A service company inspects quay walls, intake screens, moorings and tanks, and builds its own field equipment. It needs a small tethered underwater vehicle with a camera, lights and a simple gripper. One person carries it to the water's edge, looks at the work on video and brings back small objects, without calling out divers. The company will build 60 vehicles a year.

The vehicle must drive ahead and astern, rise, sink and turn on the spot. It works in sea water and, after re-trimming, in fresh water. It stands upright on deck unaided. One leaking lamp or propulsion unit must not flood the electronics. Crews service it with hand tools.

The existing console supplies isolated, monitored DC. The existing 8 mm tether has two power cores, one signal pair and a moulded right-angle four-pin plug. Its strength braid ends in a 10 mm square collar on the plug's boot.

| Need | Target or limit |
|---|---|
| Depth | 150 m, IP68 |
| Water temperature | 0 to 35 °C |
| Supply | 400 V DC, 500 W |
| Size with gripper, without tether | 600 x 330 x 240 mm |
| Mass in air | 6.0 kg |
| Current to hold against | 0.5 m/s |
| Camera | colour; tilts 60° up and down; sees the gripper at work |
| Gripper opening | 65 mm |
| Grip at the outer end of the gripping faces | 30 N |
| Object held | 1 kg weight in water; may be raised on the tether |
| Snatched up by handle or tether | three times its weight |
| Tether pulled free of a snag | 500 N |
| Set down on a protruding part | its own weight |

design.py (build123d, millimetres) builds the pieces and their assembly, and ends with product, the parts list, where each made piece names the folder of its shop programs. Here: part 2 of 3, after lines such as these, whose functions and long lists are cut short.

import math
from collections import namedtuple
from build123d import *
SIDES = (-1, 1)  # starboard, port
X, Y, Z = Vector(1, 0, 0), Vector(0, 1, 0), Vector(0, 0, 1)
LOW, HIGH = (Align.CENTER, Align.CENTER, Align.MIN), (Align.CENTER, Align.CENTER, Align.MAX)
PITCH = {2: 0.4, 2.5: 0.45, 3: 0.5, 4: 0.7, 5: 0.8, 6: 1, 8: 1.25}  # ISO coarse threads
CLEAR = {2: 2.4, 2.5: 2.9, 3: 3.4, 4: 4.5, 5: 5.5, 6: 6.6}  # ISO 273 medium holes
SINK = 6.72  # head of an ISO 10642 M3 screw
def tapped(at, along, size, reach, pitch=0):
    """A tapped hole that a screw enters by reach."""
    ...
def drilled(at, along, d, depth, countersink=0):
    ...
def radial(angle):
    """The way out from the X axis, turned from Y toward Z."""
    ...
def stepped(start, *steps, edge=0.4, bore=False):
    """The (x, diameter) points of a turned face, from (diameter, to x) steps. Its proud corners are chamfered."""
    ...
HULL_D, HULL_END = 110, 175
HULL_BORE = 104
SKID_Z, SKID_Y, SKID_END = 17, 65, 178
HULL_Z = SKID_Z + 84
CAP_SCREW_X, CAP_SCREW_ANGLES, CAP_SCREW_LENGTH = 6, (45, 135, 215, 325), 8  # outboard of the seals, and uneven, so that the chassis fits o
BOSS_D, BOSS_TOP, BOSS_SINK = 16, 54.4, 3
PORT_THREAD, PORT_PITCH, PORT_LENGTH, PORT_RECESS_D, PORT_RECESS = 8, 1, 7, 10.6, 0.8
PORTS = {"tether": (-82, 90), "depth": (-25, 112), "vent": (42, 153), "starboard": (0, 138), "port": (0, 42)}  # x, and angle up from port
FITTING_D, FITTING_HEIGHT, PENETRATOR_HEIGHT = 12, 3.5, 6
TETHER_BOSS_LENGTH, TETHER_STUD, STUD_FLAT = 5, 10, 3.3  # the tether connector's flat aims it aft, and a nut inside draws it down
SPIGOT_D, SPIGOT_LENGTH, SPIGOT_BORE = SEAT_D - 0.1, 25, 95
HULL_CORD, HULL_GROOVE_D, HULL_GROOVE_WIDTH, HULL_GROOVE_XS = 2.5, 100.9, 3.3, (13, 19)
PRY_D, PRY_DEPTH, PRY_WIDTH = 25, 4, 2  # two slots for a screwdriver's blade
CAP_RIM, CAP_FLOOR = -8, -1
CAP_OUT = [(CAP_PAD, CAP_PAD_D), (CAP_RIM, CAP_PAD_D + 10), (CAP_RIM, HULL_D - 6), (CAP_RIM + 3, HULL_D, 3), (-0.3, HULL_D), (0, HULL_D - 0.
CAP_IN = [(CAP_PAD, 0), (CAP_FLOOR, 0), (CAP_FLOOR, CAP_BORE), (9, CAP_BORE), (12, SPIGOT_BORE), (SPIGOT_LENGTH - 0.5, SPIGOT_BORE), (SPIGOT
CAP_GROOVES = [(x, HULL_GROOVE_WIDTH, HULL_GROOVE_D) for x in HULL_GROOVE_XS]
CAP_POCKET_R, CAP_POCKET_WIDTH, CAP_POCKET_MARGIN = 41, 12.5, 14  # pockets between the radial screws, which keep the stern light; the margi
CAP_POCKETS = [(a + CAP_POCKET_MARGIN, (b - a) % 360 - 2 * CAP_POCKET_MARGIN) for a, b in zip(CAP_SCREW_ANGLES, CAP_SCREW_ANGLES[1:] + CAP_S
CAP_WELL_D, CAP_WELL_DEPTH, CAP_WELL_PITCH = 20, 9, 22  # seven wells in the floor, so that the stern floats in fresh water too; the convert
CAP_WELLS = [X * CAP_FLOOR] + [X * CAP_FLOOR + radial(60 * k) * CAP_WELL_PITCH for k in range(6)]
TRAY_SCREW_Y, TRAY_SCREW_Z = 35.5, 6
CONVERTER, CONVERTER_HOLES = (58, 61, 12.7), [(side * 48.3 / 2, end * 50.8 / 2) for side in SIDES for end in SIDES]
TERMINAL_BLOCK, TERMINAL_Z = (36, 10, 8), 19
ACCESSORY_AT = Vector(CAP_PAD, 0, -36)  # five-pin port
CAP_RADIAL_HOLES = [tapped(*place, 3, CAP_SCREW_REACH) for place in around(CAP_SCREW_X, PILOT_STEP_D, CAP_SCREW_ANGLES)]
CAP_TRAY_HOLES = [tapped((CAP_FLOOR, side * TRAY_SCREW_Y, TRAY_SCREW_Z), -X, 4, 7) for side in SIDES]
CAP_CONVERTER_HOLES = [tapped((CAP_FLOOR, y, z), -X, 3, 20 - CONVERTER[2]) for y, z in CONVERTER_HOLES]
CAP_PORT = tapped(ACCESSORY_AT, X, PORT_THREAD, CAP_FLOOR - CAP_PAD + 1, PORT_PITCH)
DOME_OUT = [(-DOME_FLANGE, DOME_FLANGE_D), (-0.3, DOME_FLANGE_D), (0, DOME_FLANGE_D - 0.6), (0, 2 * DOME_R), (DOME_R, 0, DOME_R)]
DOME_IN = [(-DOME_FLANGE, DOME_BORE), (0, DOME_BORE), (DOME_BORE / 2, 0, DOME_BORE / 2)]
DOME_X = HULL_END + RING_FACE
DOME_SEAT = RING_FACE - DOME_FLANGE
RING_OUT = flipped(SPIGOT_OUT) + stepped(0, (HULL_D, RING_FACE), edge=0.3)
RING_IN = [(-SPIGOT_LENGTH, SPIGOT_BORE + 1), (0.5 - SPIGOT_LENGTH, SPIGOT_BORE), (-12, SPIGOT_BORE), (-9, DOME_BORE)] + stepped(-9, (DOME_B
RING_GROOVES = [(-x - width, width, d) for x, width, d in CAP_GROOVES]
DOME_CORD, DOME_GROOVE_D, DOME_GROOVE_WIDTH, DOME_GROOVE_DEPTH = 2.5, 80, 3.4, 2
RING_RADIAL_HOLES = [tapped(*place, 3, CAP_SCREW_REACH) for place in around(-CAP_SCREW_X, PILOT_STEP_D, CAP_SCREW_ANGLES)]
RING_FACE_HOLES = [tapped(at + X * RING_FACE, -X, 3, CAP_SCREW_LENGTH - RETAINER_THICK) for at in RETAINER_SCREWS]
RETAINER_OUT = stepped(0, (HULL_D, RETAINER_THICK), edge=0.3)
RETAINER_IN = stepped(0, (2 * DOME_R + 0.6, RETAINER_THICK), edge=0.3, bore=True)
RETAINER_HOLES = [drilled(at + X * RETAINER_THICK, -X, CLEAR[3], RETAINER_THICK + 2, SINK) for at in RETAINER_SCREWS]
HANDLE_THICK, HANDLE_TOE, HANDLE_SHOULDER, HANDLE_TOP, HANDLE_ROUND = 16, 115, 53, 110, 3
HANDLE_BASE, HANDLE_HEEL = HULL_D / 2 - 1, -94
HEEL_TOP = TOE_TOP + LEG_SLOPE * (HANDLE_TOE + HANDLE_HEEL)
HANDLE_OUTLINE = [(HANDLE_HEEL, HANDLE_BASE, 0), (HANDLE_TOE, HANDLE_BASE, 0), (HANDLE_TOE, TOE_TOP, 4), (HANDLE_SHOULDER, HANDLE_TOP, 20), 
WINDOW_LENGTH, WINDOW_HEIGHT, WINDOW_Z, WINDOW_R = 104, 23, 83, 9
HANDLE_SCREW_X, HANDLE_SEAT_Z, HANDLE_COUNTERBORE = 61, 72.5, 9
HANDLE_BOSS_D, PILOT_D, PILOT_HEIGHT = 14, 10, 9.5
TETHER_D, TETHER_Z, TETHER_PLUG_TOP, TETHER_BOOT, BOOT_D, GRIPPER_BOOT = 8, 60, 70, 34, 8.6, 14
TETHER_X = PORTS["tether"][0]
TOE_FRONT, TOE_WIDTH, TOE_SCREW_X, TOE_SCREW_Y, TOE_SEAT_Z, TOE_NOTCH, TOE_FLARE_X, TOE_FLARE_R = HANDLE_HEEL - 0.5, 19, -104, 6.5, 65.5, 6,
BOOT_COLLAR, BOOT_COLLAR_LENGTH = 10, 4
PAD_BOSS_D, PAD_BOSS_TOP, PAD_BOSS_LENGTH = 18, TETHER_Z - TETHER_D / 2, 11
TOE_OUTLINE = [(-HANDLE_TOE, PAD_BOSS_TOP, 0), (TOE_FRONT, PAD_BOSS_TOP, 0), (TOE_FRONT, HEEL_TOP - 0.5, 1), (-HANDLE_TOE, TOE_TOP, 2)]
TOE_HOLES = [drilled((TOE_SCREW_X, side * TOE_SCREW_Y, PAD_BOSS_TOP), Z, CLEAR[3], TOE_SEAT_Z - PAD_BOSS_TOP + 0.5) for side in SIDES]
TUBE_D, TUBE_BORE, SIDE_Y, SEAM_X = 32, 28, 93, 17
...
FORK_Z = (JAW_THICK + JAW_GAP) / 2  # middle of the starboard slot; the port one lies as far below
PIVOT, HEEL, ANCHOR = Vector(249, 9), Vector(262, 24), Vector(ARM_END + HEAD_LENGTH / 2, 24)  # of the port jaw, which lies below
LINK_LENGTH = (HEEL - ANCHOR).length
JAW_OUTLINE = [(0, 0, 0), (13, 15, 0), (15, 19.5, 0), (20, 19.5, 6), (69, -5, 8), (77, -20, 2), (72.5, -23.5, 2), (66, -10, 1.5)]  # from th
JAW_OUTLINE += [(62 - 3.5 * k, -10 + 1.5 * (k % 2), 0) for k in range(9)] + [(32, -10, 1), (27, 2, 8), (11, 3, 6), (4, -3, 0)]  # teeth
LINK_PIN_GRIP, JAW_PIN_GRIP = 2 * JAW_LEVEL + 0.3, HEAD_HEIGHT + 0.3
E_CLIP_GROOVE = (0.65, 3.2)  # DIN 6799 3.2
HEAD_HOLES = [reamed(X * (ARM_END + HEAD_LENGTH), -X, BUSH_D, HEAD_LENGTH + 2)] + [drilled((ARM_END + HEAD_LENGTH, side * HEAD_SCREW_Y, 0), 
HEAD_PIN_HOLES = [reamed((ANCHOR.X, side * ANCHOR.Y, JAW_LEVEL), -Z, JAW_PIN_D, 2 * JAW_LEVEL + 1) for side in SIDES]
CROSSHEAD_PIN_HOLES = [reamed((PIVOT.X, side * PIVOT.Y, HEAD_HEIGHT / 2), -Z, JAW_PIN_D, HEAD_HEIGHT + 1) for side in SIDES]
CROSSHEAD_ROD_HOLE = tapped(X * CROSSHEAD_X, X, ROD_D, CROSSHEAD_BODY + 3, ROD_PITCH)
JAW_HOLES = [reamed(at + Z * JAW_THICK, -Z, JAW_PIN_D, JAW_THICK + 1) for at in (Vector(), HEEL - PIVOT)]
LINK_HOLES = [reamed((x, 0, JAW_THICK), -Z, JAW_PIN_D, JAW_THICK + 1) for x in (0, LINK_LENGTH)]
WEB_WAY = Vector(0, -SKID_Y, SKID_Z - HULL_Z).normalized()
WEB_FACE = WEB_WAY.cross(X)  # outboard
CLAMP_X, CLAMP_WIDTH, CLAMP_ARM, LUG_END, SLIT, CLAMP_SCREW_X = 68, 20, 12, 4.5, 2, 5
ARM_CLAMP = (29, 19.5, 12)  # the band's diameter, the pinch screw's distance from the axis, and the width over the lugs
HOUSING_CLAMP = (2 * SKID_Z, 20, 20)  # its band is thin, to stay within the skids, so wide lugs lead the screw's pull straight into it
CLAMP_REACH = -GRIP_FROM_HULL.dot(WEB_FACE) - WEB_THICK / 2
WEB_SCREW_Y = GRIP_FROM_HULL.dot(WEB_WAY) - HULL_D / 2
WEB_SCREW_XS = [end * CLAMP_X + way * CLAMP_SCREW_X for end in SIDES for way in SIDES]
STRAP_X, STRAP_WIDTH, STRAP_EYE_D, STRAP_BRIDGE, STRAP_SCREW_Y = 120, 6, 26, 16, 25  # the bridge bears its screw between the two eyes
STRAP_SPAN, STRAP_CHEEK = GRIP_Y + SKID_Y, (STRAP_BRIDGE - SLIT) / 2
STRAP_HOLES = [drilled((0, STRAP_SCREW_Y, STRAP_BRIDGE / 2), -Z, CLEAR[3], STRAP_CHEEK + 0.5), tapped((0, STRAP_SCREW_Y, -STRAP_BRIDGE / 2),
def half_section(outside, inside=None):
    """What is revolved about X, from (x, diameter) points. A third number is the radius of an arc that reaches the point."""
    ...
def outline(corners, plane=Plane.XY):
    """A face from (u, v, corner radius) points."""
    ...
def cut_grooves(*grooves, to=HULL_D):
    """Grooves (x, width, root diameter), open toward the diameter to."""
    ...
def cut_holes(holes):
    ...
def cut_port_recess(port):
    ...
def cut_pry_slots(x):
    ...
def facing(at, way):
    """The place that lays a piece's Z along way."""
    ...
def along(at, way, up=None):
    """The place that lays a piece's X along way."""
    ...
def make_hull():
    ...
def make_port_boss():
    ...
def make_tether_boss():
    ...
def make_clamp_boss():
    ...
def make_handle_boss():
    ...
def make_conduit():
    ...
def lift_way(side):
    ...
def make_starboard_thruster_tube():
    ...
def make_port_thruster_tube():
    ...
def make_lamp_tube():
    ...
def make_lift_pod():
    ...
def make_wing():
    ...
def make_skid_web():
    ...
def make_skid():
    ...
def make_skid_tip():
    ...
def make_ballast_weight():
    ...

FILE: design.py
def cap_pockets():
    with BuildSketch(Plane.YZ.offset(CAP_FLOOR)) as pockets:
        for start, span in CAP_POCKETS:
            with BuildLine(mode=Mode.PRIVATE) as middle:
                CenterArc((0, 0), CAP_POCKET_R, start, span)
            SlotArc(middle.wire(), CAP_POCKET_WIDTH)
    return pockets.sketch


def make_rear_cap():
    with BuildPart() as cap:
        revolve(half_section(CAP_OUT, CAP_IN), Axis.X)
        cut_grooves(*CAP_GROOVES)
        extrude(cap_pockets(), SPIGOT_LENGTH, dir=X, mode=Mode.SUBTRACT)
        with Locations(*[facing(at, X) for at in CAP_WELLS]):
            Cylinder(CAP_WELL_D / 2, CAP_WELL_DEPTH, align=HIGH, mode=Mode.SUBTRACT)
        cut_holes(CAP_RADIAL_HOLES + CAP_TRAY_HOLES + CAP_CONVERTER_HOLES + [CAP_PORT])
        cut_port_recess(CAP_PORT)
        cut_pry_slots(-PRY_WIDTH)
    return cap.part


def make_front_ring():
    with BuildPart() as ring:
        revolve(half_section(RING_OUT, RING_IN), Axis.X)
        cut_grooves(*RING_GROOVES)
        cut_grooves((DOME_SEAT - DOME_GROOVE_DEPTH, DOME_GROOVE_DEPTH, DOME_GROOVE_D), to=DOME_GROOVE_D + 2 * DOME_GROOVE_WIDTH)
        cut_holes(RING_RADIAL_HOLES + RING_FACE_HOLES)
        cut_pry_slots(0)
    return ring.part


def make_dome():
    with BuildPart() as dome:
        revolve(half_section(DOME_OUT, DOME_IN), Axis.X)
    return dome.part


def make_dome_retainer():
    with BuildPart() as retainer:
        revolve(half_section(RETAINER_OUT, RETAINER_IN), Axis.X)
        cut_holes(RETAINER_HOLES)
    return retainer.part


def handle_window():
    with BuildSketch(Plane.XZ) as window:
        with Locations((0, WINDOW_Z)):
            RectangleRounded(WINDOW_LENGTH, WINDOW_HEIGHT, WINDOW_R)
    return window.sketch


def make_handle():
    with BuildPart() as handle:
        extrude(outline(HANDLE_OUTLINE, Plane.XZ), HANDLE_THICK / 2, both=True)
        extrude(handle_window(), HANDLE_THICK, both=True, mode=Mode.SUBTRACT)
        rims = [edge for face in handle.faces().filter_by(Plane.XZ) for edge in face.edges() if edge.center().Z > HANDLE_BASE + 0.1]
        fillet(rims, HANDLE_ROUND)
        Cylinder(HULL_D / 2, 3 * HANDLE_TOE, rotation=(0, 90, 0), mode=Mode.SUBTRACT)
        for end in SIDES:
            with Locations((end * HANDLE_SCREW_X, 0, HANDLE_TOP)):
                CounterBoreHole(CLEAR[5] / 2, HANDLE_COUNTERBORE / 2, HANDLE_TOP - HANDLE_SEAT_Z)
            with Locations((end * HANDLE_SCREW_X, 0, BOSS_TOP)):
                Hole(PILOT_D / 2, PILOT_HEIGHT + 0.5)
        with Locations((TETHER_X, 0, BOSS_TOP)):
            Hole(FITTING_D / 2 + 0.3, TETHER_PLUG_TOP + 0.3 - BOSS_TOP)
        with BuildSketch(Plane.XY.offset(HANDLE_BASE)):
            with Locations((TETHER_X, 0)):
                Rectangle(HANDLE_TOE, BOOT_COLLAR + 0.6, align=(Align.MAX, Align.CENTER))
        extrude(amount=PAD_BOSS_TOP + BOOT_COLLAR + 0.3 - HANDLE_BASE, mode=Mode.SUBTRACT)
    return handle.part


def make_tether_clamp():
    with BuildPart() as clamp:
        extrude(outline(TOE_OUTLINE, Plane.XZ), TOE_WIDTH / 2, both=True)
        with BuildSketch(Plane.YZ.offset(TOE_FLARE_X)) as groove:
            with Locations((0, TETHER_Z)):
                Circle(TETHER_D / 2)
                Rectangle(TETHER_D, TETHER_D, align=(Align.CENTER, Align.MAX))
        extrude(amount=TOE_WIDTH, both=True, mode=Mode.SUBTRACT)
        revolve(groove.sketch, Axis((TOE_FLARE_X, 0, TETHER_Z + TOE_FLARE_R), Y), 90, mode=Mode.SUBTRACT)  # its mouth flares upward
        cut_holes(TOE_HOLES)
        with BuildSketch(Plane.XY.offset(TOE_SEAT_Z)):
            for side in SIDES:
                SlotCenterPoint((TOE_SCREW_X, side * TOE_WIDTH / 2), (TOE_SCREW_X, side * TOE_SCREW_Y), TOE_NOTCH)
        extrude(amount=HEEL_TOP - TOE_SEAT_Z, mode=Mode.SUBTRACT)
    return clamp.part


def make_end_shield():
    with BuildPart() as shield:
        revolve(half_section(SHIELD_OUT, SHIELD_IN), Axis.X)
        cut_holes([SHIELD_LEAD_HOLE])
    return shield.part


def make_thruster_nose():
    with BuildPart() as nose:
        revolve(half_section(NOSE_OUT, NOSE_IN), Axis.X)
        cut_grooves(NOSE_GROOVE)
        cut_holes(NOSE_HOLES)
    return nose.part


def make_seal_spacer():
    with BuildPart() as spacer:
        revolve(half_section(SPACER_OUT, SPACER_IN), Axis.X)
    return spacer.part


def make_thruster_shaft():
    with BuildPart() as shaft:
        revolve(half_section(SHAFT_OUT), Axis.X)
        cut_holes([SHAFT_PIN_HOLE])
    return shaft.part


def make_duct():
    with BuildPart() as duct:
        revolve(outline([(x, d / 2, r) for x, d, r in DUCT_WALL]), Axis.X)
        revolve(half_section(stepped(COLLAR_START, (TUBE_D, POD_END)), stepped(COLLAR_START, (COLLAR_BORE, POD_END), bore=True)), Axis.X)
        for k in range(STRUTS):
            extrude(outline([(x, r, 0) for x, r in STRUT], Plane.XY.rotated((k * 360 / STRUTS, 0, 0))), STRUT_THICK / 2, both=True)
        cut_holes(COLLAR_HOLES)
    return duct.part


def blade_section(chord, thick):
    """Two shallow arcs that run smoothly into round edges."""
    r = BLADE_EDGE / 2
    lean = 2 * math.atan((thick - BLADE_EDGE) / (chord - BLADE_EDGE))
    u, v = chord / 2 - r + r * math.sin(lean), r * math.cos(lean)
    with BuildSketch() as section:
        with BuildLine():
            for way in SIDES:
                ThreePointArc((-way * u, way * v), (0, way * thick / 2), (way * u, way * v))
                ThreePointArc((way * u, way * v), (way * chord / 2, 0), (way * u, -way * v))
        make_face()
    return section.sketch


def make_starboard_propeller():
    with BuildPart() as blade:
        for r, chord, thick in BLADE:
            slope = math.atan2(PROP_PITCH, 2 * math.pi * r)
            with BuildSketch(Plane(((HUB_START + HUB_END) / 2, 0, r), x_dir=(math.sin(slope), -math.cos(slope), 0), z_dir=Z)):
                add(blade_section(chord, thick))
        loft()
        Cylinder(PROP_D / 2, 3 * HUB_END, rotation=(0, 90, 0), mode=Mode.INTERSECT)
    with BuildPart() as propeller:
        revolve(half_section(stepped(HUB_START, (HUB_D, HUB_END), edge=0.8)), Axis.X)
        with Locations(*[Rot(k * 360 / BLADES, 0, 0) for k in range(BLADES)]):
            add(blade.part)
        cut_holes([drilled(X * HUB_START, X, SHAFT_D + 0.2, HUB_END - HUB_START)])
        with BuildSketch(Plane.YZ.offset(HUB_START)):
            Rectangle(DRIVE_PIN_LENGTH + 0.6, DRIVE_PIN_D + 0.3)
        extrude(amount=DRIVE_PIN_X + DRIVE_PIN_D / 2 - HUB_START, mode=Mode.SUBTRACT)
    return propeller.part


def make_port_propeller():
    with BuildPart() as propeller:
        mirror(make_starboard_propeller(), about=Plane.XZ)
    return propeller.part


def make_lamp_body():
    with BuildPart() as body:
        revolve(half_section(LAMP_OUT, LAMP_IN), Axis.X)
        cut_grooves(PLUG_GROOVE)
        cut_grooves(LAMP_RELIEF, to=APERTURE)
        cut_holes(LAMP_HOLES)
    return body.part


def make_lamp_ring():
    with BuildPart() as ring:
        revolve(half_section(LAMP_RING_OUT, LAMP_RING_IN), Axis.X)
        with Locations((LAMP_HEAD, 0, 0)):
            Box(2 * KEY_SLOT_DEPTH, TUBE_D, KEY_SLOT_WIDTH, mode=Mode.SUBTRACT)
    return ring.part


def tray_plan(start, corner=0):
    half, tongue = TRAY_WIDTH / 2, TONGUE_WIDTH / 2
    side = [(LEG_ROOT, LEG_INNER, 2), (start, LEG_INNER, corner), (start, LEG_OUTER, corner), (LEG_ROOT, LEG_OUTER, 3), (LEG_ROOT + 10, half, 3), (TONGUE_X, half, 3), (TONGUE_X, tongue, 3), (TRAY_END, tongue, 3)]
    return [(x, -y, r) for x, y, r in side] + side[::-1]


def make_tray():
    knee_x, knee_z, low = TRAY_START + TRAY_THICK + TRAY_BEND, TRAY_TOP + TRAY_BEND, TRAY_TOP - TRAY_THICK
    with BuildPart() as tray:
        extrude(outline(tray_plan(knee_x), Plane.XY.offset(low)), TRAY_THICK)
        for left, right in ((-LEG_OUTER, -LEG_INNER), (LEG_INNER, LEG_OUTER)):
            with BuildSketch(Plane.YZ.offset(knee_x)):
                with Locations((left, low)):
                    Rectangle(right - left, TRAY_THICK, align=(Align.MIN, Align.MIN))
            revolve(axis=Axis((knee_x, 0, knee_z), Y), revolution_arc=90)
            flange = [(left, knee_z, 0), (right, knee_z, 0), (right, TRAY_FLANGE_TOP, LEG_CORNER), (left, TRAY_FLANGE_TOP, LEG_CORNER)]
            extrude(outline(flange, Plane.YZ.offset(TRAY_START)), TRAY_THICK)
        with BuildSketch(Plane.XY.offset(low)):
            for x, length, width in TRAY_WINDOWS:
                with Locations((x, 0)):
                    RectangleRounded(length, width, TRAY_CORNER)
        extrude(amount=TRAY_THICK, mode=Mode.SUBTRACT)
        cut_holes(TRAY_HOLES + [drilled((TRAY_START, side * TRAY_SCREW_Y, TRAY_SCREW_Z), X, CLEAR[4], TRAY_THICK) for side in SIDES])
    return tray.part


def bare_board(size, leads=()):
    with BuildPart() as board:
        with BuildSketch():
            Rectangle(*size)
            with Locations(*board_holes(size)):
                Circle(3.2 / 2, mode=Mode.SUBTRACT)
            for x, y, d in leads:
                with Locations((x, y)):
                    Circle(d / 2, mode=Mode.SUBTRACT)
        extrude(amount=BOARD_THICK)
    return board.part


def make_drive_board():
    return bare_board(DRIVE_BOARD, POWER_LEADS)


def make_controller_board():
    return bare_board(CONTROL_BOARD)


def make_camera_base():
    foot, toe, low = TONGUE_X - DOME_X, TRAY_END - DOME_X, -MASK_WINDOW / 2 - 6
    with BuildPart() as base:
        with BuildSketch(Plane.YZ.offset(MASK_BACK)):  # the mask, which rests in the front ring
            Circle(MASK_D / 2)
            with Locations((sum(CHEEK_YS) / 2, 0)):
                RectangleRounded(CHEEK_YS[1] - CHEEK_YS[0], MASK_WINDOW, 6, mode=Mode.SUBTRACT)
        extrude(amount=MASK_THICK)
        for side, y in zip(SIDES, CHEEK_YS):
            with BuildSketch(Plane.XZ.offset(-y)):
                Circle(CHEEK_HEIGHT / 2)
                Rectangle(-MASK_BACK, CHEEK_HEIGHT, align=(Align.MAX, Align.CENTER))
            extrude(amount=-side * CHEEK_THICK)
        rib = [(foot, TRAY_TOP, 0), (toe + 0.5, TRAY_TOP, 0), (toe + 0.5, low, 4), (MASK_BACK, low, 0), (MASK_BACK, -MASK_WINDOW / 2, 0), (-21, -MASK_WINDOW / 2, 3), (-21, MASK_WINDOW / 2, 3), (MASK_BACK, MASK_WINDOW / 2, 0), (MASK_BACK, -low, 0), (-27, -low, 8), (foot, TRAY_TOP + 6, 0)]
        extrude(outline(rib, Plane.XZ.offset(-SERVO_Y)), RIB_THICK)
        with Locations((foot, 0, TRAY_TOP)):
            Box(toe - foot, FOOT_WIDTH, FOOT_THICK, align=(Align.MIN, Align.CENTER, Align.MIN))
        with Locations((-GEAR_CENTRES, SERVO_Y, SERVO_MIDDLE)):
            Box(SERVO_WIDTH + 0.5, 3 * RIB_THICK, SERVO_LENGTH + 0.5, mode=Mode.SUBTRACT)
        cut_holes([drilled((-GEAR_CENTRES, SERVO_Y, z), -Y, 1.6, RIB_THICK) for z in SERVO_SCREWS])
        cut_holes(CHEEK_HOLES + [drilled((x - DOME_X, y, TRAY_TOP + FOOT_THICK), -Z, CLEAR[3], FOOT_THICK) for x, y in BASE_SCREWS])
    return base.part


def cradle_plan():
    side = [(CRADLE_BACK, CRADLE_Y, 2), (CRADLE_FRONT, CRADLE_Y, 1), (CRADLE_FRONT, CRADLE_GAP / 2, 1), (CAMERA_BACK, CRADLE_GAP / 2, 2.1)]
    return outline([(x, -y, r) for x, y, r in side] + side[::-1])


def make_camera_cradle():
    with BuildPart() as cradle:
        extrude(cradle_plan(), CRADLE_HEIGHT / 2, both=True)
        cut_holes(CRADLE_BACK_HOLES + CRADLE_PIN_HOLES)
    return cradle.part


def gear_face():
    """Involute teeth of 20 degrees, one of them on Y."""
    pitch, pressure = MODULE * TEETH / 2, math.radians(20)
    base, root = pitch * math.cos(pressure), pitch - 1.25 * MODULE
    involute = lambda r: math.tan(a := math.acos(min(base / r, 1))) - a
    half = lambda r: (math.pi * MODULE / 2 - BACKLASH) / (2 * pitch) + involute(pitch) - involute(r)
    polar = lambda r, a: (r * math.cos(a), r * math.sin(a))
    with BuildSketch(Plane.YZ) as face:
        with BuildLine():
            for k in range(TEETH):
                middle, step = 2 * math.pi * k / TEETH, 2 * math.pi / TEETH
                rise, fall = ([polar(r, middle + way * half(r)) for r in (base, pitch, pitch + MODULE)] for way in SIDES)
                ThreePointArc(*rise)
                Line(rise[-1], fall[-1])
                ThreePointArc(*fall[::-1])
                Polyline(fall[0], polar(root, middle + half(base) + 0.008), polar(root, middle + step - half(base) - 0.008), polar(base, middle + step - half(base)))
        make_face()
    return face.sketch


def make_cradle_gear():
    with BuildPart() as gear:
        extrude(gear_face(), GEAR_WIDTH, dir=X)
        revolve(half_section(CRADLE_GEAR_IN), Axis.X, mode=Mode.SUBTRACT)
        cut_holes([CRADLE_GEAR_HOLE])
    return gear.part


def make_servo_gear():
    with BuildPart() as gear:
        extrude(gear_face(), GEAR_WIDTH, dir=X)
        revolve(half_section(SERVO_GEAR_IN), Axis.X, mode=Mode.SUBTRACT)
    return gear.part

def make_gripper_arm():
    with BuildPart() as arm:
        revolve(half_section(ARM_OUT, ARM_IN), Axis.X)
        cut_grooves(ARM_GROOVE)
        cut_grooves(CIRCLIP_GROOVE, to=NUT_BORE)
        cut_grooves(ROD_SEAL_GROOVE, to=ROD_D)
        cut_holes(ARM_SIDE_HOLES + ARM_END_HOLES)
    return arm.part


def make_gripper_housing():
    with BuildPart() as housing:
        revolve(half_section(HOUSING_OUT, HOUSING_IN), Axis.X)
        cut_holes(HOUSING_HOLES)
    return housing.part


def make_gripper_end_plug():
    with BuildPart() as plug:
        revolve(half_section(END_PLUG_OUT, END_PLUG_IN), Axis.X)
        cut_grooves(PLUG_GROOVE)
        cut_holes(END_PLUG_HOLES)
    return plug.part


def make_motor_plate():
    with BuildPart() as plate:
        revolve(half_section(PLATE_OUT, PLATE_IN), Axis.X)
        cut_holes(PLATE_HOLES)
    return plate.part


def make_lead_screw():
    with BuildPart() as screw:
        revolve(half_section(SCREW_OUT), Axis.X)
        cut_grooves(SCREW_RELIEF)
        cut_holes(SCREW_HOLES)
    return screw.part


def make_drive_nut():
    with BuildPart() as nut:
        revolve(half_section(NUT_OUT), Axis.X)
        cut_holes(NUT_HOLES)
        with BuildSketch(Plane.XY.offset(NUT_D / 2)):
            SlotCenterPoint((sum(NUT_SLOT_XS) / 2, 0), (NUT_SLOT_XS[1], 0), NUT_SLOT_WIDTH)
        extrude(amount=-NUT_SLOT_DEPTH, mode=Mode.SUBTRACT)
    return nut.part


def make_push_rod():
    with BuildPart() as rod:
        revolve(half_section(ROD_OUT), Axis.X)
        cut_grooves(ROD_RELIEF)
    return rod.part


def make_rod_bush():
    with BuildPart() as bush:
        revolve(half_section(BUSH_OUT, BUSH_IN), Axis.X)
    return bush.part


def head_plan():
    side = [(HEAD_LENGTH / 2, HEAD_WIDTH / 2, 0), (EAR_WIDTH / 2, ANCHOR.Y + EAR_WIDTH / 2, 4)]
    half = side + [(-x, y, r) for x, y, r in reversed(side)]
    return outline([(ANCHOR.X + way * x, way * y, r) for way in SIDES for x, y, r in half])


def make_gripper_head():
    with BuildPart() as head:
        extrude(head_plan(), HEAD_HEIGHT / 2, both=True)
        for side in SIDES:  # the port ear lies below, the starboard ear above
            for way, level in ((side, -side * JAW_GAP / 2), (-side, -side * JAW_LEVEL)):
                with BuildSketch(Plane.XY.offset(level)):
                    with Locations((ANCHOR.X, side * HEAD_WIDTH)):
                        Rectangle(HEAD_WIDTH, HEAD_WIDTH)
                extrude(amount=way * HEAD_HEIGHT, mode=Mode.SUBTRACT)
        cut_holes(HEAD_HOLES + HEAD_PIN_HOLES)
        with Locations(*[facing((ARM_END + HEAD_LENGTH, side * HEAD_SCREW_Y, 0), X) for side in SIDES]):
            Hole(HEAD_COUNTERBORE[0] / 2, HEAD_COUNTERBORE[1])
    return head.part


def crosshead_plan():
    tip, outer, inner = PIVOT.X + JAW_BOSS / 2, PIVOT.Y + JAW_BOSS / 2, ROD_D / 2 + 0.5
    side = [(CROSSHEAD_X, outer, 1.5), (tip, outer, 4.5), (tip, inner, 4.5), (CROSSHEAD_X + CROSSHEAD_BODY, inner, 3.5)]
    return outline([(x, -y, r) for x, y, r in side] + side[::-1])


def make_crosshead():
    with BuildPart() as crosshead:
        extrude(crosshead_plan(), HEAD_HEIGHT / 2, both=True)
        with BuildSketch(Plane.YZ.offset(CROSSHEAD_X + CROSSHEAD_BODY)):  # each ear is a fork for its jaw
            with Locations(*[(side * PIVOT.Y, -side * FORK_Z) for side in SIDES]):
                Rectangle(2 * PIVOT.Y, FORK_SLOT)
        extrude(amount=2 * JAW_BOSS, mode=Mode.SUBTRACT)
        cut_holes(CROSSHEAD_PIN_HOLES + [CROSSHEAD_ROD_HOLE])
    return crosshead.part


def make_jaw():
    with BuildPart() as jaw:
        with BuildSketch():
            SlotCenterPoint((HEEL - PIVOT) / 2, HEEL - PIVOT, JAW_BOSS)
            add(outline(JAW_OUTLINE[::-1]))
        extrude(amount=JAW_THICK)
        cut_holes(JAW_HOLES)
    return jaw.part


def make_jaw_link():
    with BuildPart() as link:
        with BuildSketch():
            SlotCenterPoint((LINK_LENGTH / 2, 0), (LINK_LENGTH, 0), LINK_WIDTH)
        extrude(amount=JAW_THICK)
        cut_holes(LINK_HOLES)
    return link.part


def pin_profile(grip):
    return stepped(-1, (6, 0), (JAW_PIN_D - 0.08, grip + 1.7), edge=0.3)


def headed_pin(grip):
    with BuildPart() as pin:
        revolve(half_section(pin_profile(grip)), Axis.X)
        cut_grooves((grip, *E_CLIP_GROOVE))
    return pin.part


def make_jaw_pin():
    return headed_pin(JAW_PIN_GRIP)


def make_link_pin():
    return headed_pin(LINK_PIN_GRIP)


def clamp_plan(d, pinch_y, lugs):
    with BuildSketch(Plane.YZ) as plan:
        Circle(d / 2)
        Rectangle(CLAMP_ARM, CLAMP_REACH, align=(Align.CENTER, Align.MIN))
        Rectangle(pinch_y + LUG_END, lugs, align=(Align.MIN, Align.CENTER))
        fillet([v for v in plan.vertices() if abs(math.hypot(v.X, v.Y) - d / 2) < 0.01 and abs(v.Y) > 1], 4)
    return plan.sketch


def clamp_holes(pinch_y, lugs):
    """Two for the web, then the pinch screw's clear and tapped halves."""
    pinch, half = Y * pinch_y, lugs / 2
    feet = [tapped((end * CLAMP_SCREW_X, 0, CLAMP_REACH), -Z, 4, 9) for end in SIDES]
    return feet + [drilled(pinch - Z * half, Z, CLEAR[4], half - 0.5), tapped(pinch + Z * half, -Z, 4, half - SLIT / 2)._replace(depth=half + 1, tap_depth=half + 0.5)]


def slit_clamp(bore, d, pinch_y, lugs):
    with BuildPart() as clamp:
        extrude(clamp_plan(d, pinch_y, lugs), CLAMP_WIDTH / 2, both=True)
        with BuildSketch(Plane.YZ):
            Circle(bore / 2)
            Rectangle(pinch_y + LUG_END, SLIT, align=(Align.MIN, Align.CENTER))
        extrude(amount=CLAMP_WIDTH, both=True, mode=Mode.SUBTRACT)
        cut_holes(clamp_holes(pinch_y, lugs))
    return clamp.part


def make_gripper_clamp():
    return slit_clamp(ARM_D, *ARM_CLAMP)


def make_housing_clamp():
    return slit_clamp(TUBE_D, *HOUSING_CLAMP)


def strap_plan():
    with BuildSketch(Plane.YZ) as plan:
        Circle(TIP_D / 2)
        with Locations((STRAP_SPAN, 0)):
            Circle(STRAP_EYE_D / 2)
        Rectangle(STRAP_SPAN, STRAP_BRIDGE, align=(Align.MIN, Align.CENTER))
        fillet([v for v in plan.vertices() if abs(abs(v.Y) - STRAP_BRIDGE / 2) < 0.01], 3.5)
    return plan.sketch


def make_skid_strap():
    with BuildPart() as strap:
        extrude(strap_plan(), STRAP_WIDTH / 2, both=True)
        with BuildSketch(Plane.YZ):
            Circle(TUBE_D / 2)
            with Locations((STRAP_SPAN, 0)):
                Circle(ARM_D / 2)
            Rectangle(STRAP_SPAN, SLIT, align=(Align.MIN, Align.CENTER))
        extrude(amount=STRAP_WIDTH, both=True, mode=Mode.SUBTRACT)
        cut_holes(STRAP_HOLES)
    return strap.part


# Bought parts. Screws, rings and fittings lie along Z.
HEADS = {"cap": {2: (3.8, 2, 1.5), 2.5: (4.5, 2.5, 2), 3: (5.5, 3, 2.5), 4: (7, 4, 3), 5: (8.5, 5, 4), 6: (10, 6, 5)}, "button": {3: (5.7, 1.65, 2), 4: (7.6, 2.2, 2.5)}, "countersunk": {3: (SINK, 0, 2)}}


def hexagon(across, z):
    with BuildSketch(Plane.XY.offset(z)) as flats:
        RegularPolygon(across / 2, 6, major_radius=False)
    return flats.sketch


def upright(outside, inside=None):
    """A half section for revolving about Z."""
    return Plane((0, 0, 0), x_dir=Z, z_dir=Y) * half_section(outside, inside)


def make_screw(kind, size, length):
    d, high, key = HEADS[kind][size]
    head = {"cap": [(0, size), (0, d), (0.9 * high, d), (high, 0.9 * d)], "button": [(0, size), (0, d), (0.15 * high, d), (high, 0.45 * d, 0.6 * d)], "countersunk": [((size - d) / 2, size), (0, d)]}[kind]
    with BuildPart() as screw:
        revolve(upright([(-length, 0.77 * size), (0.12 * size - length, size)] + head), Axis.Z)
        extrude(hexagon(key, high), -0.4 * size, mode=Mode.SUBTRACT)
    return screw.part


def make_set_screw(size, length):
    with BuildPart() as screw:
        revolve(upright([(-length, 0.7 * size), (0.15 * size - length, size), (0, size)]), Axis.Z)
        extrude(hexagon(size / 2, 0), -0.4 * size, mode=Mode.SUBTRACT)
    return screw.part


def make_tapping_screw():
    with BuildPart() as screw:
        revolve(upright([(-9.5, 0.4), (-7.7, 2.2), (0, 2.2), (0, 4.2), (1, 4.2), (1.8, 2.8)]), Axis.Z)
    return screw.part


def make_nut(size, across, high, collar=0):
    with BuildPart() as nut:
        extrude(hexagon(across, 0), high)
        if collar:
            revolve(upright([(high, across - 0.4), (high + collar, across - 1.4)]), Axis.Z)
        Hole(size / 2)
    return nut.part


def make_dowel(d, length):
    with BuildPart() as pin:
        revolve(upright(stepped(0, (d, length), edge=0.2)), Axis.Z)
    return pin.part


def make_sleeve(bore, d, length):
    with BuildPart() as sleeve:
        revolve(upright([(0, d), (length, d)], [(0, bore), (length, bore)]), Axis.Z)
    return sleeve.part


def make_o_ring(bore, cord):
    with BuildPart() as ring:
        Torus((bore + cord) / 2, cord / 2)
    return ring.part


def make_outer_ring(inner, d, width):
    """With its balls and its shields, which stand back from the faces."""
    race = (inner + d) / 2
    with BuildPart() as ring:
        revolve(upright(stepped(0, (d, width), edge=0.3), stepped(0, (race, 0.3), (inner + 0.2, width - 0.3), (race, width), edge=0, bore=True)), Axis.Z)
    return ring.part


def make_lip_seal(shaft, d, width):
    """Open toward the water, at the top."""
    room = (d - shaft) / 2
    wall = [(0.15, 0), (1, 0), (1, 1), (0.75, 1), (0.7, 0.35), (0.35, 0.35), (0.3, 0.9), (0.1, 0.9), (-0.15, 0.7), (0.1, 0.35)]
    with BuildPart() as seal:
        revolve(outline([(shaft / 2 + u * room, v * width, 0) for u, v in wall], Plane.XZ), Axis.Z)
    return seal.part


def make_e_clip():
    with BuildPart() as clip:
        with BuildSketch():
            Circle(7 / 2)
            Circle(3.2 / 2, mode=Mode.SUBTRACT)
            Polygon((0, -1.35), (1.2, -1.35), (4, -2.3), (4, 2.3), (1.2, 1.35), (0, 1.35), align=None, mode=Mode.SUBTRACT)
        extrude(amount=0.6)
    return clip.part


def make_circlip():
    with BuildPart() as clip:
        with BuildSketch():
            Circle(CIRCLIP_GROOVE[2] / 2)
            with Locations((0, -0.4)):
                Circle(7.7, mode=Mode.SUBTRACT)
            Rectangle(5, THRUST_D, align=(Align.CENTER, Align.MAX), mode=Mode.SUBTRACT)
        extrude(amount=1)
    return clip.part


def make_fitting(kind, stud=PORT_LENGTH, flat=False):
    """Goes into a port, with a flange over its O-ring."""
    with BuildPart() as fitting:
        revolve(upright([(-stud, PORT_THREAD - 1), (0.5 - stud, PORT_THREAD), (0, PORT_THREAD), (0, FITTING_D), (1.2, FITTING_D), (1.5, FITTING_D - 1)]), Axis.Z)
        if kind in ("penetrator", "connector"):
            extrude(hexagon(10, 1), FITTING_HEIGHT - 1)
        if kind == "penetrator":
            extrude(hexagon(8, FITTING_HEIGHT), PENETRATOR_HEIGHT - FITTING_HEIGHT)  # the nut that squeezes its seal
            Hole(4.2 / 2)
        if kind == "connector":
            Cylinder(4, 8, align=LOW)
        if kind in ("vent", "sensor"):
            extrude(hexagon(4, 1.5), -3, mode=Mode.SUBTRACT)
        if flat:
            with Locations((STUD_FLAT, 0, -PORT_RECESS)):
                Box(PORT_THREAD, PORT_THREAD, stud, align=(Align.MIN, Align.CENTER, Align.MAX), mode=Mode.SUBTRACT)
    return fitting.part


def make_angled_plug(boot, length, collar=False):
    """Goes over a connector; its cable leaves along -X, through a moulded boot."""
    with BuildPart() as plug:
        revolve(upright(stepped(FITTING_HEIGHT, (FITTING_D, TETHER_PLUG_TOP - BOSS_TOP))), Axis.Z)
        with BuildSketch(Plane.YZ):
            with Locations((0, TETHER_Z - BOSS_TOP)):
                Circle(boot / 2)
        extrude(amount=-length)
        if collar:
            with Locations((TOE_FRONT - TETHER_X, 0, PAD_BOSS_TOP - BOSS_TOP)):
                Box(BOOT_COLLAR_LENGTH, BOOT_COLLAR, BOOT_COLLAR, align=(Align.MIN, Align.CENTER, Align.MIN))
        Cylinder(FITTING_D / 2 + 0.2, FITTING_HEIGHT, align=LOW, mode=Mode.SUBTRACT)
        Cylinder(3.88, 8, align=LOW, mode=Mode.SUBTRACT)
    return plug.part


def make_stator():
    outside = stepped(SHIELD_END, (WINDING_D, SHIELD_END + WINDING_LENGTH), (CARTRIDGE_D, NOSE_START), (WINDING_D, STATOR_END), edge=0.2)
    with BuildPart() as stator:
        revolve(half_section(outside, [(SHIELD_END, ROTOR_D + 0.6), (STATOR_END, ROTOR_D + 0.6)]), Axis.X)
    return stator.part


def make_rotor():
    with BuildPart() as rotor:
        revolve(half_section(stepped(ROTOR_START, (ROTOR_D, ROTOR_END)), stepped(ROTOR_START, (ROTOR_BORE, ROTOR_END), edge=0.2, bore=True)), Axis.X)
    return rotor.part


def make_lamp_socket():
    with BuildPart() as socket:
        revolve(half_section(stepped(LAMP_TAIL, (SOCKET_D - 0.1, SOCKET_END))), Axis.X)
        with Locations(*[facing((SOCKET_END, 2 * side, 0), X) for side in SIDES]):  # G4: pins 4 apart
            Hole(0.35, 7)
    return socket.part


def make_bulb():
    foot = SOCKET_END
    with BuildPart() as bulb:
        revolve(half_section([(foot, 6), (foot + 5, 6), (foot + 8, BULB_D), (foot + BULB_LENGTH - BULB_D / 2, BULB_D), (foot + BULB_LENGTH, 0, BULB_D / 2)]), Axis.X)
        with Locations(*[facing((foot, 2 * side, 0), -X) for side in SIDES]):
            Cylinder(0.35, 6.5, align=LOW)
    return bulb.part


def make_converter():
    """With covered terminals: the inlet above, the outlet below."""
    with BuildPart() as converter:
        with BuildSketch():
            RectangleRounded(*CONVERTER[:2], 3)
            with Locations(*CONVERTER_HOLES):
                Circle(CLEAR[3] / 2, mode=Mode.SUBTRACT)
        extrude(amount=CONVERTER[2])
        with Locations(*[(0, end * TERMINAL_Z, CONVERTER[2]) for end in SIDES]):
            Box(*TERMINAL_BLOCK, align=LOW)
    return converter.part


def make_eared(size, body):
    """A fuse holder or socket on its foot."""
    with BuildPart() as unit:
        Box(size[0] + 2 * EAR_LENGTH, size[1], EAR_HEIGHT, align=LOW)
        with Locations(*ear_holes(size)):
            Hole(CLEAR[3] / 2)
        add(body)
    return unit.part


def make_lead_clip():
    """Its foam back follows the hull's bore."""
    with BuildPart() as clip:
        with BuildSketch(Plane.YZ):
            Circle(HULL_BORE / 2)
            with Locations((WALL_R - 3.5, 0)):
                Rectangle(HULL_BORE, CLIP_WIDTH, align=(Align.MIN, Align.CENTER), mode=Mode.INTERSECT)
            with Locations((WALL_R, 0)):
                RectangleRounded(4.5, CLIP_WIDTH - 3, 1, mode=Mode.SUBTRACT)
                Rectangle(8, 1, align=(Align.MAX, Align.CENTER), mode=Mode.SUBTRACT)
        extrude(amount=CLIP_LENGTH / 2, both=True)
    return clip.part


def make_anode():
    with BuildPart() as anode:
        revolve(upright(stepped(0, (ANODE_D, ANODE_THICK), edge=1), [(0, 4), (ANODE_THICK, 4)]), Axis.Z)
    return anode.part


def make_thrust_washer(fixed):
    """The fixed washer of a thrust bearing, or the shaft's with the balls and their cage; the fixed one lies on z = 0."""
    start, end, bore, d = (0, THRUST_WASHER, THRUST_BORE + 0.2, THRUST_D) if fixed else (THRUST_WASHER, THRUST_WIDTH, THRUST_BORE, THRUST_D - 0.2)
    with BuildPart() as washer:
        revolve(upright(stepped(start, (d, end), edge=0.2), [(start, bore), (end, bore)]), Axis.Z)
    return washer.part


def make_leak_probe():
    """Hangs from the tray to the hull's lowest line."""
    with BuildPart() as probe:
        Box(16, 10, 3, align=HIGH)
        with Locations((6.5, 0, 0)):
            Box(3, 10, 39, align=HIGH)
        Hole(CLEAR[3] / 2)
    return probe.part


def make_desiccant():
    with BuildPart() as pack:
        Box(*DESICCANT, align=HIGH)
        fillet(pack.edges(), 2)
    return pack.part


def make_board_plug(size):
    """A socket with its keyed plug in it."""
    length, width, high = size
    with BuildPart() as plug:
        Box(length, width, 0.7 * high, align=LOW)
        Box(length - 1.4, width - 1.4, high, align=LOW)
        with Locations((0, width / 2 - 0.7, 0)):
            Box(length / 3, 1.4, 0.9 * high, align=LOW)
    return plug.part


def make_heat_sink():
    with BuildPart() as sink:
        Box(*HEAT_SINK, align=LOW)
        with Locations((0, 0, 1.5)), GridLocations(1.8, 0, 3, 1):
            Box(0.9, *HEAT_SINK[1:], align=LOW, mode=Mode.SUBTRACT)
    return sink.part


def make_block(size):
    with BuildPart() as block:
        Box(*size, align=LOW)
    return block.part


def make_camera():
    with BuildPart() as camera:
        with BuildSketch(Plane.YZ.offset(CAMERA_BACK)):
            RectangleRounded(CAMERA_SIDE, CAMERA_SIDE, 3)
        extrude(amount=CAMERA_FRONT - CAMERA_BACK)
        revolve(half_section(stepped(CAMERA_FRONT, (LENS_D + 2, CAMERA_FRONT + 6), (LENS_D - 2, LENS_END - 5), (LENS_D, LENS_END))), Axis.X)
        with Locations(facing((LENS_END, 0, 0), X)):
            Hole(LENS_D / 2 - 2, 0.8)
        with Locations(*[facing((CAMERA_BACK, y, z), -X) for y, z in CAMERA_SCREWS]):
            Hole(1, 5.5)
    return camera.part


def make_servo_case():
    with BuildPart() as case:
        with Locations((SERVO_MIDDLE, 0, -SERVO_DOWN)):
            Box(SERVO_LENGTH, SERVO_WIDTH, SERVO_UP + SERVO_DOWN, align=LOW)
        with Locations((SERVO_MIDDLE, 0, 0)):
            Box(32.3, SERVO_WIDTH, SERVO_EAR, align=LOW)
        with Locations((0, 0, SERVO_UP)):
            Cylinder(5.8, SERVO_COLLAR, align=LOW)
        with Locations(*[(x, 0, SERVO_EAR) for x in SERVO_SCREWS]):
            Hole(1.15, SERVO_EAR)
        with Locations((0, 0, SERVO_UP + SERVO_COLLAR)):
            Hole(SPLINE_D / 2 + 0.05, 2)
    return case.part


def make_servo_output():
    top = SERVO_UP + SERVO_COLLAR + SERVO_SPLINE
    with BuildPart() as output:
        with Locations((0, 0, top)):
            Cylinder(SPLINE_D / 2, SERVO_SPLINE + 2, align=HIGH)
            Hole(1, 4.5)
    return output.part


def make_gear_motor():
    with BuildPart() as motor:
        revolve(half_section(stepped(MOTOR_FACE - MOTOR_LENGTH, (MOTOR_D - 0.4, MOTOR_FACE - GEARBOX_LENGTH), (MOTOR_D, MOTOR_FACE), (MOTOR_BOSS - 0.05, MOTOR_FACE + 2))), Axis.X)
        with Locations(*[facing(at + X * MOTOR_FACE, X) for at in MOTOR_SCREWS]):
            Hole(1.25, 4)
        with Locations(facing(X * MOTOR_FACE, X)):
            Hole(MOTOR_SHAFT_D / 2 + 0.03, 4)
    return motor.part


def make_gear_motor_shaft():
    end = MOTOR_FACE + MOTOR_SHAFT_LENGTH
    with BuildPart() as shaft:
        revolve(half_section(stepped(MOTOR_FACE - 4, (MOTOR_SHAFT_D - 0.02, end), edge=0.2)), Axis.X)
        with Locations((end, 0, MOTOR_SHAFT_D / 2 - 0.5)):
            Box(16, MOTOR_SHAFT_D, 1, align=LOW, mode=Mode.SUBTRACT)
    return shaft.part


def lead(d, finish, *corners):
    """A cable on the frame, along straight runs with bends of over three diameters; heights from the hull's axis."""
    corners = [Vector(corner) + Z * HULL_Z for corner in corners]
    ways = [(b - a).normalized() for a, b in zip(corners, corners[1:])]
    through, r = [(corners[0], ways[0])], 3.1 * d
    for corner, a, b in zip(corners[1:], ways, ways[1:]):
        half = math.radians(a.get_angle(b)) / 2
        middle = corner + (b - a).normalized() * r * (1 / math.cos(half) - 1)
        through += [(corner - a * r * math.tan(half), a), (middle, (a + b).normalized()), (corner + b * r * math.tan(half), b)]
    return {"d": d, "finish": finish, "through": [["frame", at, way] for at, way in through + [(corners[-1], ways[-1])]]}


def thread(male, d, start, end, pitch=0):
    return {"male": male, "d": d, "pitch": pitch or PITCH[d], "from": Vector(start), "to": Vector(end)}


def copies(name, *numbers):
    return [f"{name}-{n}" for n in numbers]


def put(names, way, travel):
    return {"put": [names] if isinstance(names, str) else names, "from": Vector(way), "travel": travel}


def group(name, way, travel, *steps):
    return [{"group": name, "steps": list(steps)}, put("@" + name, way, travel)]


def heading(place, way):
    return (place * Pos(way)).position - place.position


def drive_screws(name, places, first=1):
    return [put(f"{name}-{k}", heading(place, Z), 25) for k, place in enumerate(places, first)]


if __name__ == "__main__":
    hull = Pos(0, 0, HULL_Z)
    rear, front, nose = hull * Pos(-HULL_END, 0, 0), hull * Pos(HULL_END, 0, 0), hull * Pos(DOME_X, 0, 0)
    boss_at = {name: X * x + radial(angle) * BOSS_TOP for name, (x, angle) in PORTS.items()}
    port = {name: hull * facing(boss_at[name], radial(angle)) for name, (x, angle) in PORTS.items()}
    crossings = [hull * Pos(0, side * SIDE_Y, 0) for side in SIDES]
    surge = [place * along(X * SURGE_X, -X, Z * -side) for side, place in zip(SIDES, crossings)]
    lift = [place * along((0, 0, 0), lift_way(side), X * -side) for side, place in zip(SIDES, crossings)]
    thrusters = surge + lift
    ducts = [place * Rot(180, 0, 0) for place in surge] + lift
    lamp_tubes = [place * Rot(90 + 90 * side, 0, 0) for side, place in zip(SIDES, crossings)]
    lamps = [place * Pos(LAMP_X, 0, 0) for place in crossings]
    web_ways = [Vector(0, -side * WEB_WAY.Y, WEB_WAY.Z) for side in SIDES]
    webs = [hull * along(way * HULL_D / 2, X, X.cross(way)) * Pos(0, 0, -WEB_THICK / 2) for way in web_ways]
    skids = [Pos(0, side * SKID_Y, SKID_Z) for side in SIDES]
    tips = [skid * along(X * end * SKID_END, X * end) for end in SIDES for skid in skids]
    gripper = Pos(0, GRIP_Y, SKID_Z)
    end_plug = gripper * along(X * HOUSING_START, -X)
    clamps = [gripper * along(X * end * CLAMP_X, X, WEB_FACE) for end in SIDES]
    strap = skids[0] * Pos(STRAP_X, 0, 0)
    fingers = [gripper * Rot(180, 0, 0), gripper]
    jaw_pins = [gripper * Pos(PIVOT.X, side * PIVOT.Y, HEAD_HEIGHT / 2) for side in SIDES]
    link_pins = [gripper * Pos(at.X, side * at.Y, JAW_LEVEL) for at in (ANCHOR, HEEL) for side in SIDES]
    servo = nose * Plane((-GEAR_CENTRES, SERVO_Y, 0), x_dir=Z, z_dir=Y).location
    drive_board, control_board = (hull * Pos(x, 0, BOARD_Z) for x in (DRIVE_BOARD_X, CONTROL_BOARD_X))
    penetrators = [port["starboard"], port["port"], *[pod * facing(POD_PORT.at, -X) for pod in lift], end_plug * facing(X * END_PLUG_FACE, X)]
    anode = webs[1] * Pos(WEB_SCREW_XS[-1], WEB_SCREW_Y, 0)
    clips = [hull * Pos(CLIP_X, 0, 0) * Rot(90 + side * (CLIP_ANGLE - 90), 0, 0) for side in SIDES]
    thrust_bearings = [gripper * facing(X * (SCREW_COLLAR_START - THRUST_WIDTH), X), gripper * facing(X * THRUST_END, -X)]
    connectors = [port["tether"], rear * Plane(ACCESSORY_AT, x_dir=Z, z_dir=-X).location]
    fittings = penetrators + connectors + [port["depth"], port["vent"]]

    def in_holes(place, holes, sunk=0):
        return [place * facing(hole.at + hole.along * sunk, -hole.along) for hole in holes]

    def in_groove(place, groove):
        return place * facing(X * (groove[0] + groove[1] / 2), X)

    def on_tray(spots, high):
        return [hull * Pos(x, y, TRAY_TOP + high) for x, y in spots]

    def on_ears(x, y, turn):
        return hull * Location((x, y, TRAY_TOP), turn)

    def on_board(board, spots):
        return [board * Location((u, v, BOARD_THICK), turn) for u, v, turn in spots]

    hull_screws = in_holes(hull, HULL_SCREW_HOLES)
    retainer_screws = in_holes(nose, RETAINER_HOLES)
    duct_screws = [screw for place in ducts for screw in in_holes(place, COLLAR_HOLES)]
    lamp_screws = [screw for place in lamps for screw in in_holes(place, tube_holes(-PLUG_SCREW_X, DIAGONALS))]
    tip_screws = [screw for place in tips for screw in in_holes(place, tube_holes(-PLUG_SCREW_X, [90]))]
    housing_screws = in_holes(gripper, HOUSING_HOLES)
    plate_screws = in_holes(gripper, tube_holes(PLATE_SCREW_X, BOTH_SIDES, PLATE_SCREW_D))
    clamp_screws = [screw for place, holes in zip(clamps, [clamp_holes(*sizes[1:]) for sizes in (HOUSING_CLAMP, ARM_CLAMP)]) for screw in in_holes(place, holes[:2], -WEB_THICK) + in_holes(place, holes[2:3])]
    housing_pinch = clamp_screws.pop(2)

    button_3x5, button_3x6, button_3x8, button_3x16, button_4x12 = (make_screw("button", *size) for size in ((3, 5), (3, 6), (3, 8), (3, 16), (4, 12)))
    sunk_3x8, cap_3x20, set_3x3 = make_screw("countersunk", 3, CAP_SCREW_LENGTH), make_screw("cap", 3, 20), make_set_screw(3, 3)
    hull_ring, plug_ring, port_ring, nose_ring, glass_ring = make_o_ring(HULL_GROOVE_D - 0.4, HULL_CORD), make_o_ring(25, CORD), make_o_ring(PORT_THREAD, 1), make_o_ring(20.5, CORD), make_o_ring(GLASS_D, 1.5)  # the hull's rings as stretched into their grooves
    port_boss, handle_boss, conduit, lamp_tube, lift_pod, wing, web, skid = make_port_boss(), make_handle_boss(), make_conduit(), make_lamp_tube(), make_lift_pod(), make_wing(), make_skid_web(), make_skid()
    tip, weight, handle_screw = make_skid_tip(), make_ballast_weight(), make_screw("cap", 5, 16)
    ballast_screws = [place * facing(X * (-PLUG_LENGTH - count * BALLAST_LENGTH), -X) for place, (count, length) in zip(tips, BALLAST)]
    shield, stator, rotor, shaft, thruster_nose, spacer, duct = make_end_shield(), make_stator(), make_rotor(), make_thruster_shaft(), make_thruster_nose(), make_seal_spacer(), make_duct()
    inner_ring, outer_ring, shaft_seal = make_sleeve(SHAFT_D, 5.6, BEARING_WIDTH), make_outer_ring(5.6, BEARING_D, BEARING_WIDTH), make_lip_seal(SHAFT_D, SEAL_D, SEAL_WIDTH)
    nose_inner_ring, nose_outer_ring = make_sleeve(JOURNAL_D, 6.9, NOSE_BEARING_WIDTH), make_outer_ring(6.9, NOSE_BEARING_D, NOSE_BEARING_WIDTH)
    right_hand, left_hand, drive_pin, lock_nut = make_starboard_propeller(), make_port_propeller(), make_dowel(DRIVE_PIN_D, DRIVE_PIN_LENGTH), make_nut(4, 7, 3.2, 1.8)

    lamp_body, lamp_ring, socket, bulb, glass = make_lamp_body(), make_lamp_ring(), make_lamp_socket(), make_bulb(), make_dowel(GLASS_D, GLASS_THICK)
    penetrator, standoff, lead_clip = make_fitting("penetrator"), make_sleeve(3, STANDOFF_D, STANDOFF_LENGTH), make_lead_clip()
    motor_plug, lamp_plug, link_plug = (make_board_plug(size) for size in (MOTOR_PLUG, LAMP_PLUG, LINK_PLUG))
    signal_at = dict(zip(SIGNAL_PLUGS, on_board(control_board, SIGNAL_PLUGS.values())))
    cap_2x8, cap_2_5x12, cap_2_5x16, tapping_screw, short_pin = make_screw("cap", 2, 8), make_screw("cap", 2.5, 12), make_screw("cap", 2.5, 16), make_tapping_screw(), make_dowel(PIN_D, 8)
    rod_seal, jaw, link, jaw_pin, link_pin, e_clip = make_lip_seal(ROD_D, ROD_SEAL_D, ROD_SEAL_WIDTH), make_jaw(), make_jaw_link(), make_jaw_pin(), make_link_pin(), make_e_clip()
    lead_sleeve, feed_through, cartridge_plug = make_sleeve(4.05, SHIELD_LEAD_HOLE.d - 0.04, SHIELD_END - SHIELD_START), make_sleeve(FLAT + 0.1, CONDUIT_BORE - 0.1, FEED_LENGTH), make_board_plug(CARTRIDGE_PLUG)
    fixed_washer, shaft_washer, stop_buffer = make_thrust_washer(True), make_thrust_washer(False), make_sleeve(BUFFER_BORE, NUT_BORE, BUFFER_THICK)
    driver, thermal_pad, heat_sink = make_block(DRIVER), make_block(THERMAL_PAD), make_heat_sink()
    tray_screw, sunk_3x6 = make_screw("cap", 4, 10), make_screw("countersunk", 3, 6)
    seal_xs = (SEAL_X, SEAL_X + SEAL_WIDTH + SPACER_LENGTH)

    assembly = Compound(children=[
        hull * make_hull(),  # Hull-1
        *[hull * along(boss_at[name], radial(angle)) * port_boss for name, (x, angle) in PORTS.items() if name != "tether"],  # Port boss
        hull * along(boss_at["tether"], Z) * make_tether_boss(),  # Tether boss-1
        hull * along((TOE_SCREW_X, 0, PAD_BOSS_TOP), Z) * make_clamp_boss(),  # Clamp boss-1
        *[hull * along((end * HANDLE_SCREW_X, 0, BOSS_TOP), Z) * handle_boss for end in SIDES],  # Handle boss
        *[hull * along((end * CONDUIT_X, side * CONDUIT_START, 0), Y * side) * conduit for side in SIDES for end in SIDES],  # Conduit
        *[hull * facing((end * CONDUIT_X, side * (CONDUIT_START - 1), 0), Y * side) * feed_through for side in SIDES for end in SIDES],  # Feed-through
        *[place * lead_clip for place in clips],  # Lead clip
        crossings[0] * make_starboard_thruster_tube(),  # Starboard thruster tube-1
        crossings[1] * make_port_thruster_tube(),  # Port thruster tube-1
        *[place * lamp_tube for place in lamp_tubes],  # Lamp tube
        *[place * lift_pod for place in lift],  # Lift pod
        *[hull * Location((0, 0, WING_Z), 90 - 90 * side) * wing for side in SIDES],  # Wing
        *[place * web for place in webs],  # Skid web
        *[place * skid for place in skids],  # Skid
        anode * facing((0, 0, 0), -Z) * make_anode(),  # Anode-1
        anode * Pos(0, 0, WEB_THICK) * make_screw("button", 4, 10),  # Anode screw-1
        *[place * tip for place in tips],  # Skid tip
        *[place * button_3x8 for place in tip_screws],  # Tip screw
        *[place * Pos(-PLUG_LENGTH - (k + 1) * BALLAST_LENGTH, 0, 0) * weight for place, (count, length) in zip(tips, BALLAST) for k in range(count)],  # Ballast weight
        ballast_screws[1] * make_screw("cap", 6, BALLAST[1][1]),  # Stern ballast screw-1
        ballast_screws[2] * make_screw("cap", 6, BALLAST[2][1]),  # Short ballast screw-1
        ballast_screws[3] * make_screw("cap", 6, BALLAST[3][1]),  # Long ballast screw-1
        *[in_groove(place, PLUG_GROOVE) * plug_ring for place in [*tips, *lamps, gripper * Pos(ARM_SHOULDER, 0, 0), end_plug]],  # Plug O-ring
        hull * make_handle(),  # Handle-1
        *[hull * Pos(end * HANDLE_SCREW_X, 0, HANDLE_SEAT_Z) * handle_screw for end in SIDES],  # Handle screw, thread lock
        hull * make_tether_clamp(),  # Tether clamp-1
        *[hull * Pos(TOE_SCREW_X, side * TOE_SCREW_Y, TOE_SEAT_Z) * button_3x16 for side in SIDES],  # Tether clamp screw
        rear * make_rear_cap(),  # Rear cap-1
        front * make_front_ring(),  # Front ring-1
        *[in_groove(place, groove) * hull_ring for place, grooves in ((rear, CAP_GROOVES), (front, RING_GROOVES)) for groove in grooves],  # Hull O-ring
        *[place * sunk_3x8 for place in hull_screws],  # Hull screw
        front * facing(X * (DOME_SEAT - DOME_GROOVE_DEPTH / 2), X) * make_o_ring(DOME_GROOVE_D, DOME_CORD),  # Dome O-ring-1
        nose * make_dome(),  # Dome-1
        nose * make_dome_retainer(),  # Dome retainer-1
        *[place * sunk_3x8 for place in retainer_screws],  # Retainer screw
        *[place * penetrator for place in penetrators],  # Cable penetrator
        connectors[0] * make_fitting("connector", TETHER_STUD, flat=True),  # Tether connector-1
        connectors[0] * facing(Z * -TETHER_BOSS_LENGTH, -Z) * make_nut(PORT_THREAD, 13, 4),  # Connector nut, thread lock-1
        connectors[1] * make_fitting("connector"),  # Accessory connector-1
        connectors[0] * make_angled_plug(BOOT_D, TETHER_BOOT, collar=True),  # Tether plug-1
        connectors[1] * make_angled_plug(6, GRIPPER_BOOT),  # Gripper plug-1
        port["depth"] * make_fitting("sensor"),  # Pressure sensor-1
        port["vent"] * make_fitting("vent"),  # Vent plug-1
        *[place * Pos(0, 0, -PORT_RECESS / 2) * port_ring for place in fittings],  # Port O-ring
        *[place * shield for place in thrusters],  # End shield
        *[place * facing(SHIELD_LEAD_HOLE.at, X) * lead_sleeve for place in thrusters],  # Lead sleeve
        *[place * Plane((SHIELD_START, CARTRIDGE_PLUG_Y, 0), x_dir=Z, z_dir=-X).location * cartridge_plug for place in surge],  # Cartridge connector
        *[place * stator for place in thrusters],  # Thruster stator
        *[place * rotor for place in thrusters],  # Thruster rotor
        *[place * shaft for place in thrusters],  # Thruster shaft
        *[place * facing(X * SHIELD_END, -X) * inner_ring for place in thrusters],  # Shaft bearing inner ring
        *[place * facing(X * SHIELD_END, -X) * outer_ring for place in thrusters],  # Shaft bearing outer ring
        *[place * facing(X * NOSE_BEARING_X, X) * nose_inner_ring for place in thrusters],  # Nose bearing inner ring
        *[place * facing(X * NOSE_BEARING_X, X) * nose_outer_ring for place in thrusters],  # Nose bearing outer ring
        *[place * thruster_nose for place in ducts[:2]],  # Surge nose
        *[place * thruster_nose for place in ducts[2:]],  # Lift nose
        *[in_groove(place, NOSE_GROOVE) * nose_ring for place in thrusters],  # Nose O-ring
        *[place * facing(X * x, X) * shaft_seal for place in thrusters for x in seal_xs],  # Shaft seal
        *[place * Pos(SEAL_X + SEAL_WIDTH, 0, 0) * spacer for place in thrusters],  # Seal spacer
        *[place * duct for place in ducts],  # Duct
        *[place * button_3x8 for place in duct_screws],  # Duct screw, thread lock
        *[place * facing((DRIVE_PIN_X, -DRIVE_PIN_LENGTH / 2, 0), Y) * drive_pin for place in thrusters],  # Drive pin
        *[place * right_hand for place in thrusters[::2]],  # Starboard propeller
        *[place * left_hand for place in thrusters[1::2]],  # Port propeller
        *[place * facing(X * HUB_END, X) * lock_nut for place in thrusters],  # Propeller nut
        *[place * lamp_body for place in lamps],  # Lamp body
        *[place * socket for place in lamps],  # Lamp socket
        *[place * Pos(SOCKET_SCREW_X, 0, SOCKET_D / 2 + 2.95) * set_3x3 for place in lamps],  # Socket set screw
        *[place * bulb for place in lamps],  # Lamp bulb
        *[place * facing(X * GLASS_X, X) * glass for place in lamps],  # Lamp window
        *[place * facing(X * (GLAND_X + 1), X) * glass_ring for place in lamps],  # Window O-ring
        *[place * lamp_ring for place in lamps],  # Lamp ring
        *[place * button_3x5 for place in lamp_screws],  # Lamp screw
        hull * make_tray(),  # Tray-1
        *[place * tray_screw for place in in_holes(rear, CAP_TRAY_HOLES, -TRAY_THICK)],  # Tray screw
        *[place * standoff for place in on_tray(STANDOFFS, -TRAY_THICK)],  # Standoff
        rear * facing(X * CAP_FLOOR, X) * make_converter(),  # Power converter-1
        *[place * cap_3x20 for place in in_holes(rear, CAP_CONVERTER_HOLES, -CONVERTER[2])],  # Converter screw
        on_ears(*FUSE_AT) * make_eared(FUSE_HOLDER, make_block(FUSE_HOLDER)),  # Fuse holder-1
        on_ears(*HARNESS_AT) * make_eared(HARNESS_SOCKET, make_board_plug(HARNESS_SOCKET)),  # Harness connector-1
        on_ears(*POWER_AT) * make_eared(POWER_SOCKET, make_board_plug(POWER_SOCKET)),  # Power connector-1
        *[place * button_3x8 for place in on_tray(EAR_SCREWS, EAR_HEIGHT)],  # Mounting screw
        hull * Pos(*PROBE_AT, TRAY_TOP - TRAY_THICK) * make_leak_probe(),  # Leak probe-1
        hull * facing((*PROBE_AT, TRAY_TOP - TRAY_THICK - 3), -Z) * button_3x6,  # Probe screw-1
        hull * Pos(*DESICCANT_AT, TRAY_TOP - TRAY_THICK) * make_desiccant(),  # Desiccant-1
        drive_board * make_drive_board(),  # Drive board-1
        control_board * make_controller_board(),  # Controller board-1
        *[place * button_3x6 for place in on_tray(STANDOFFS, BOARD_Z + BOARD_THICK - TRAY_TOP)],  # Board screw
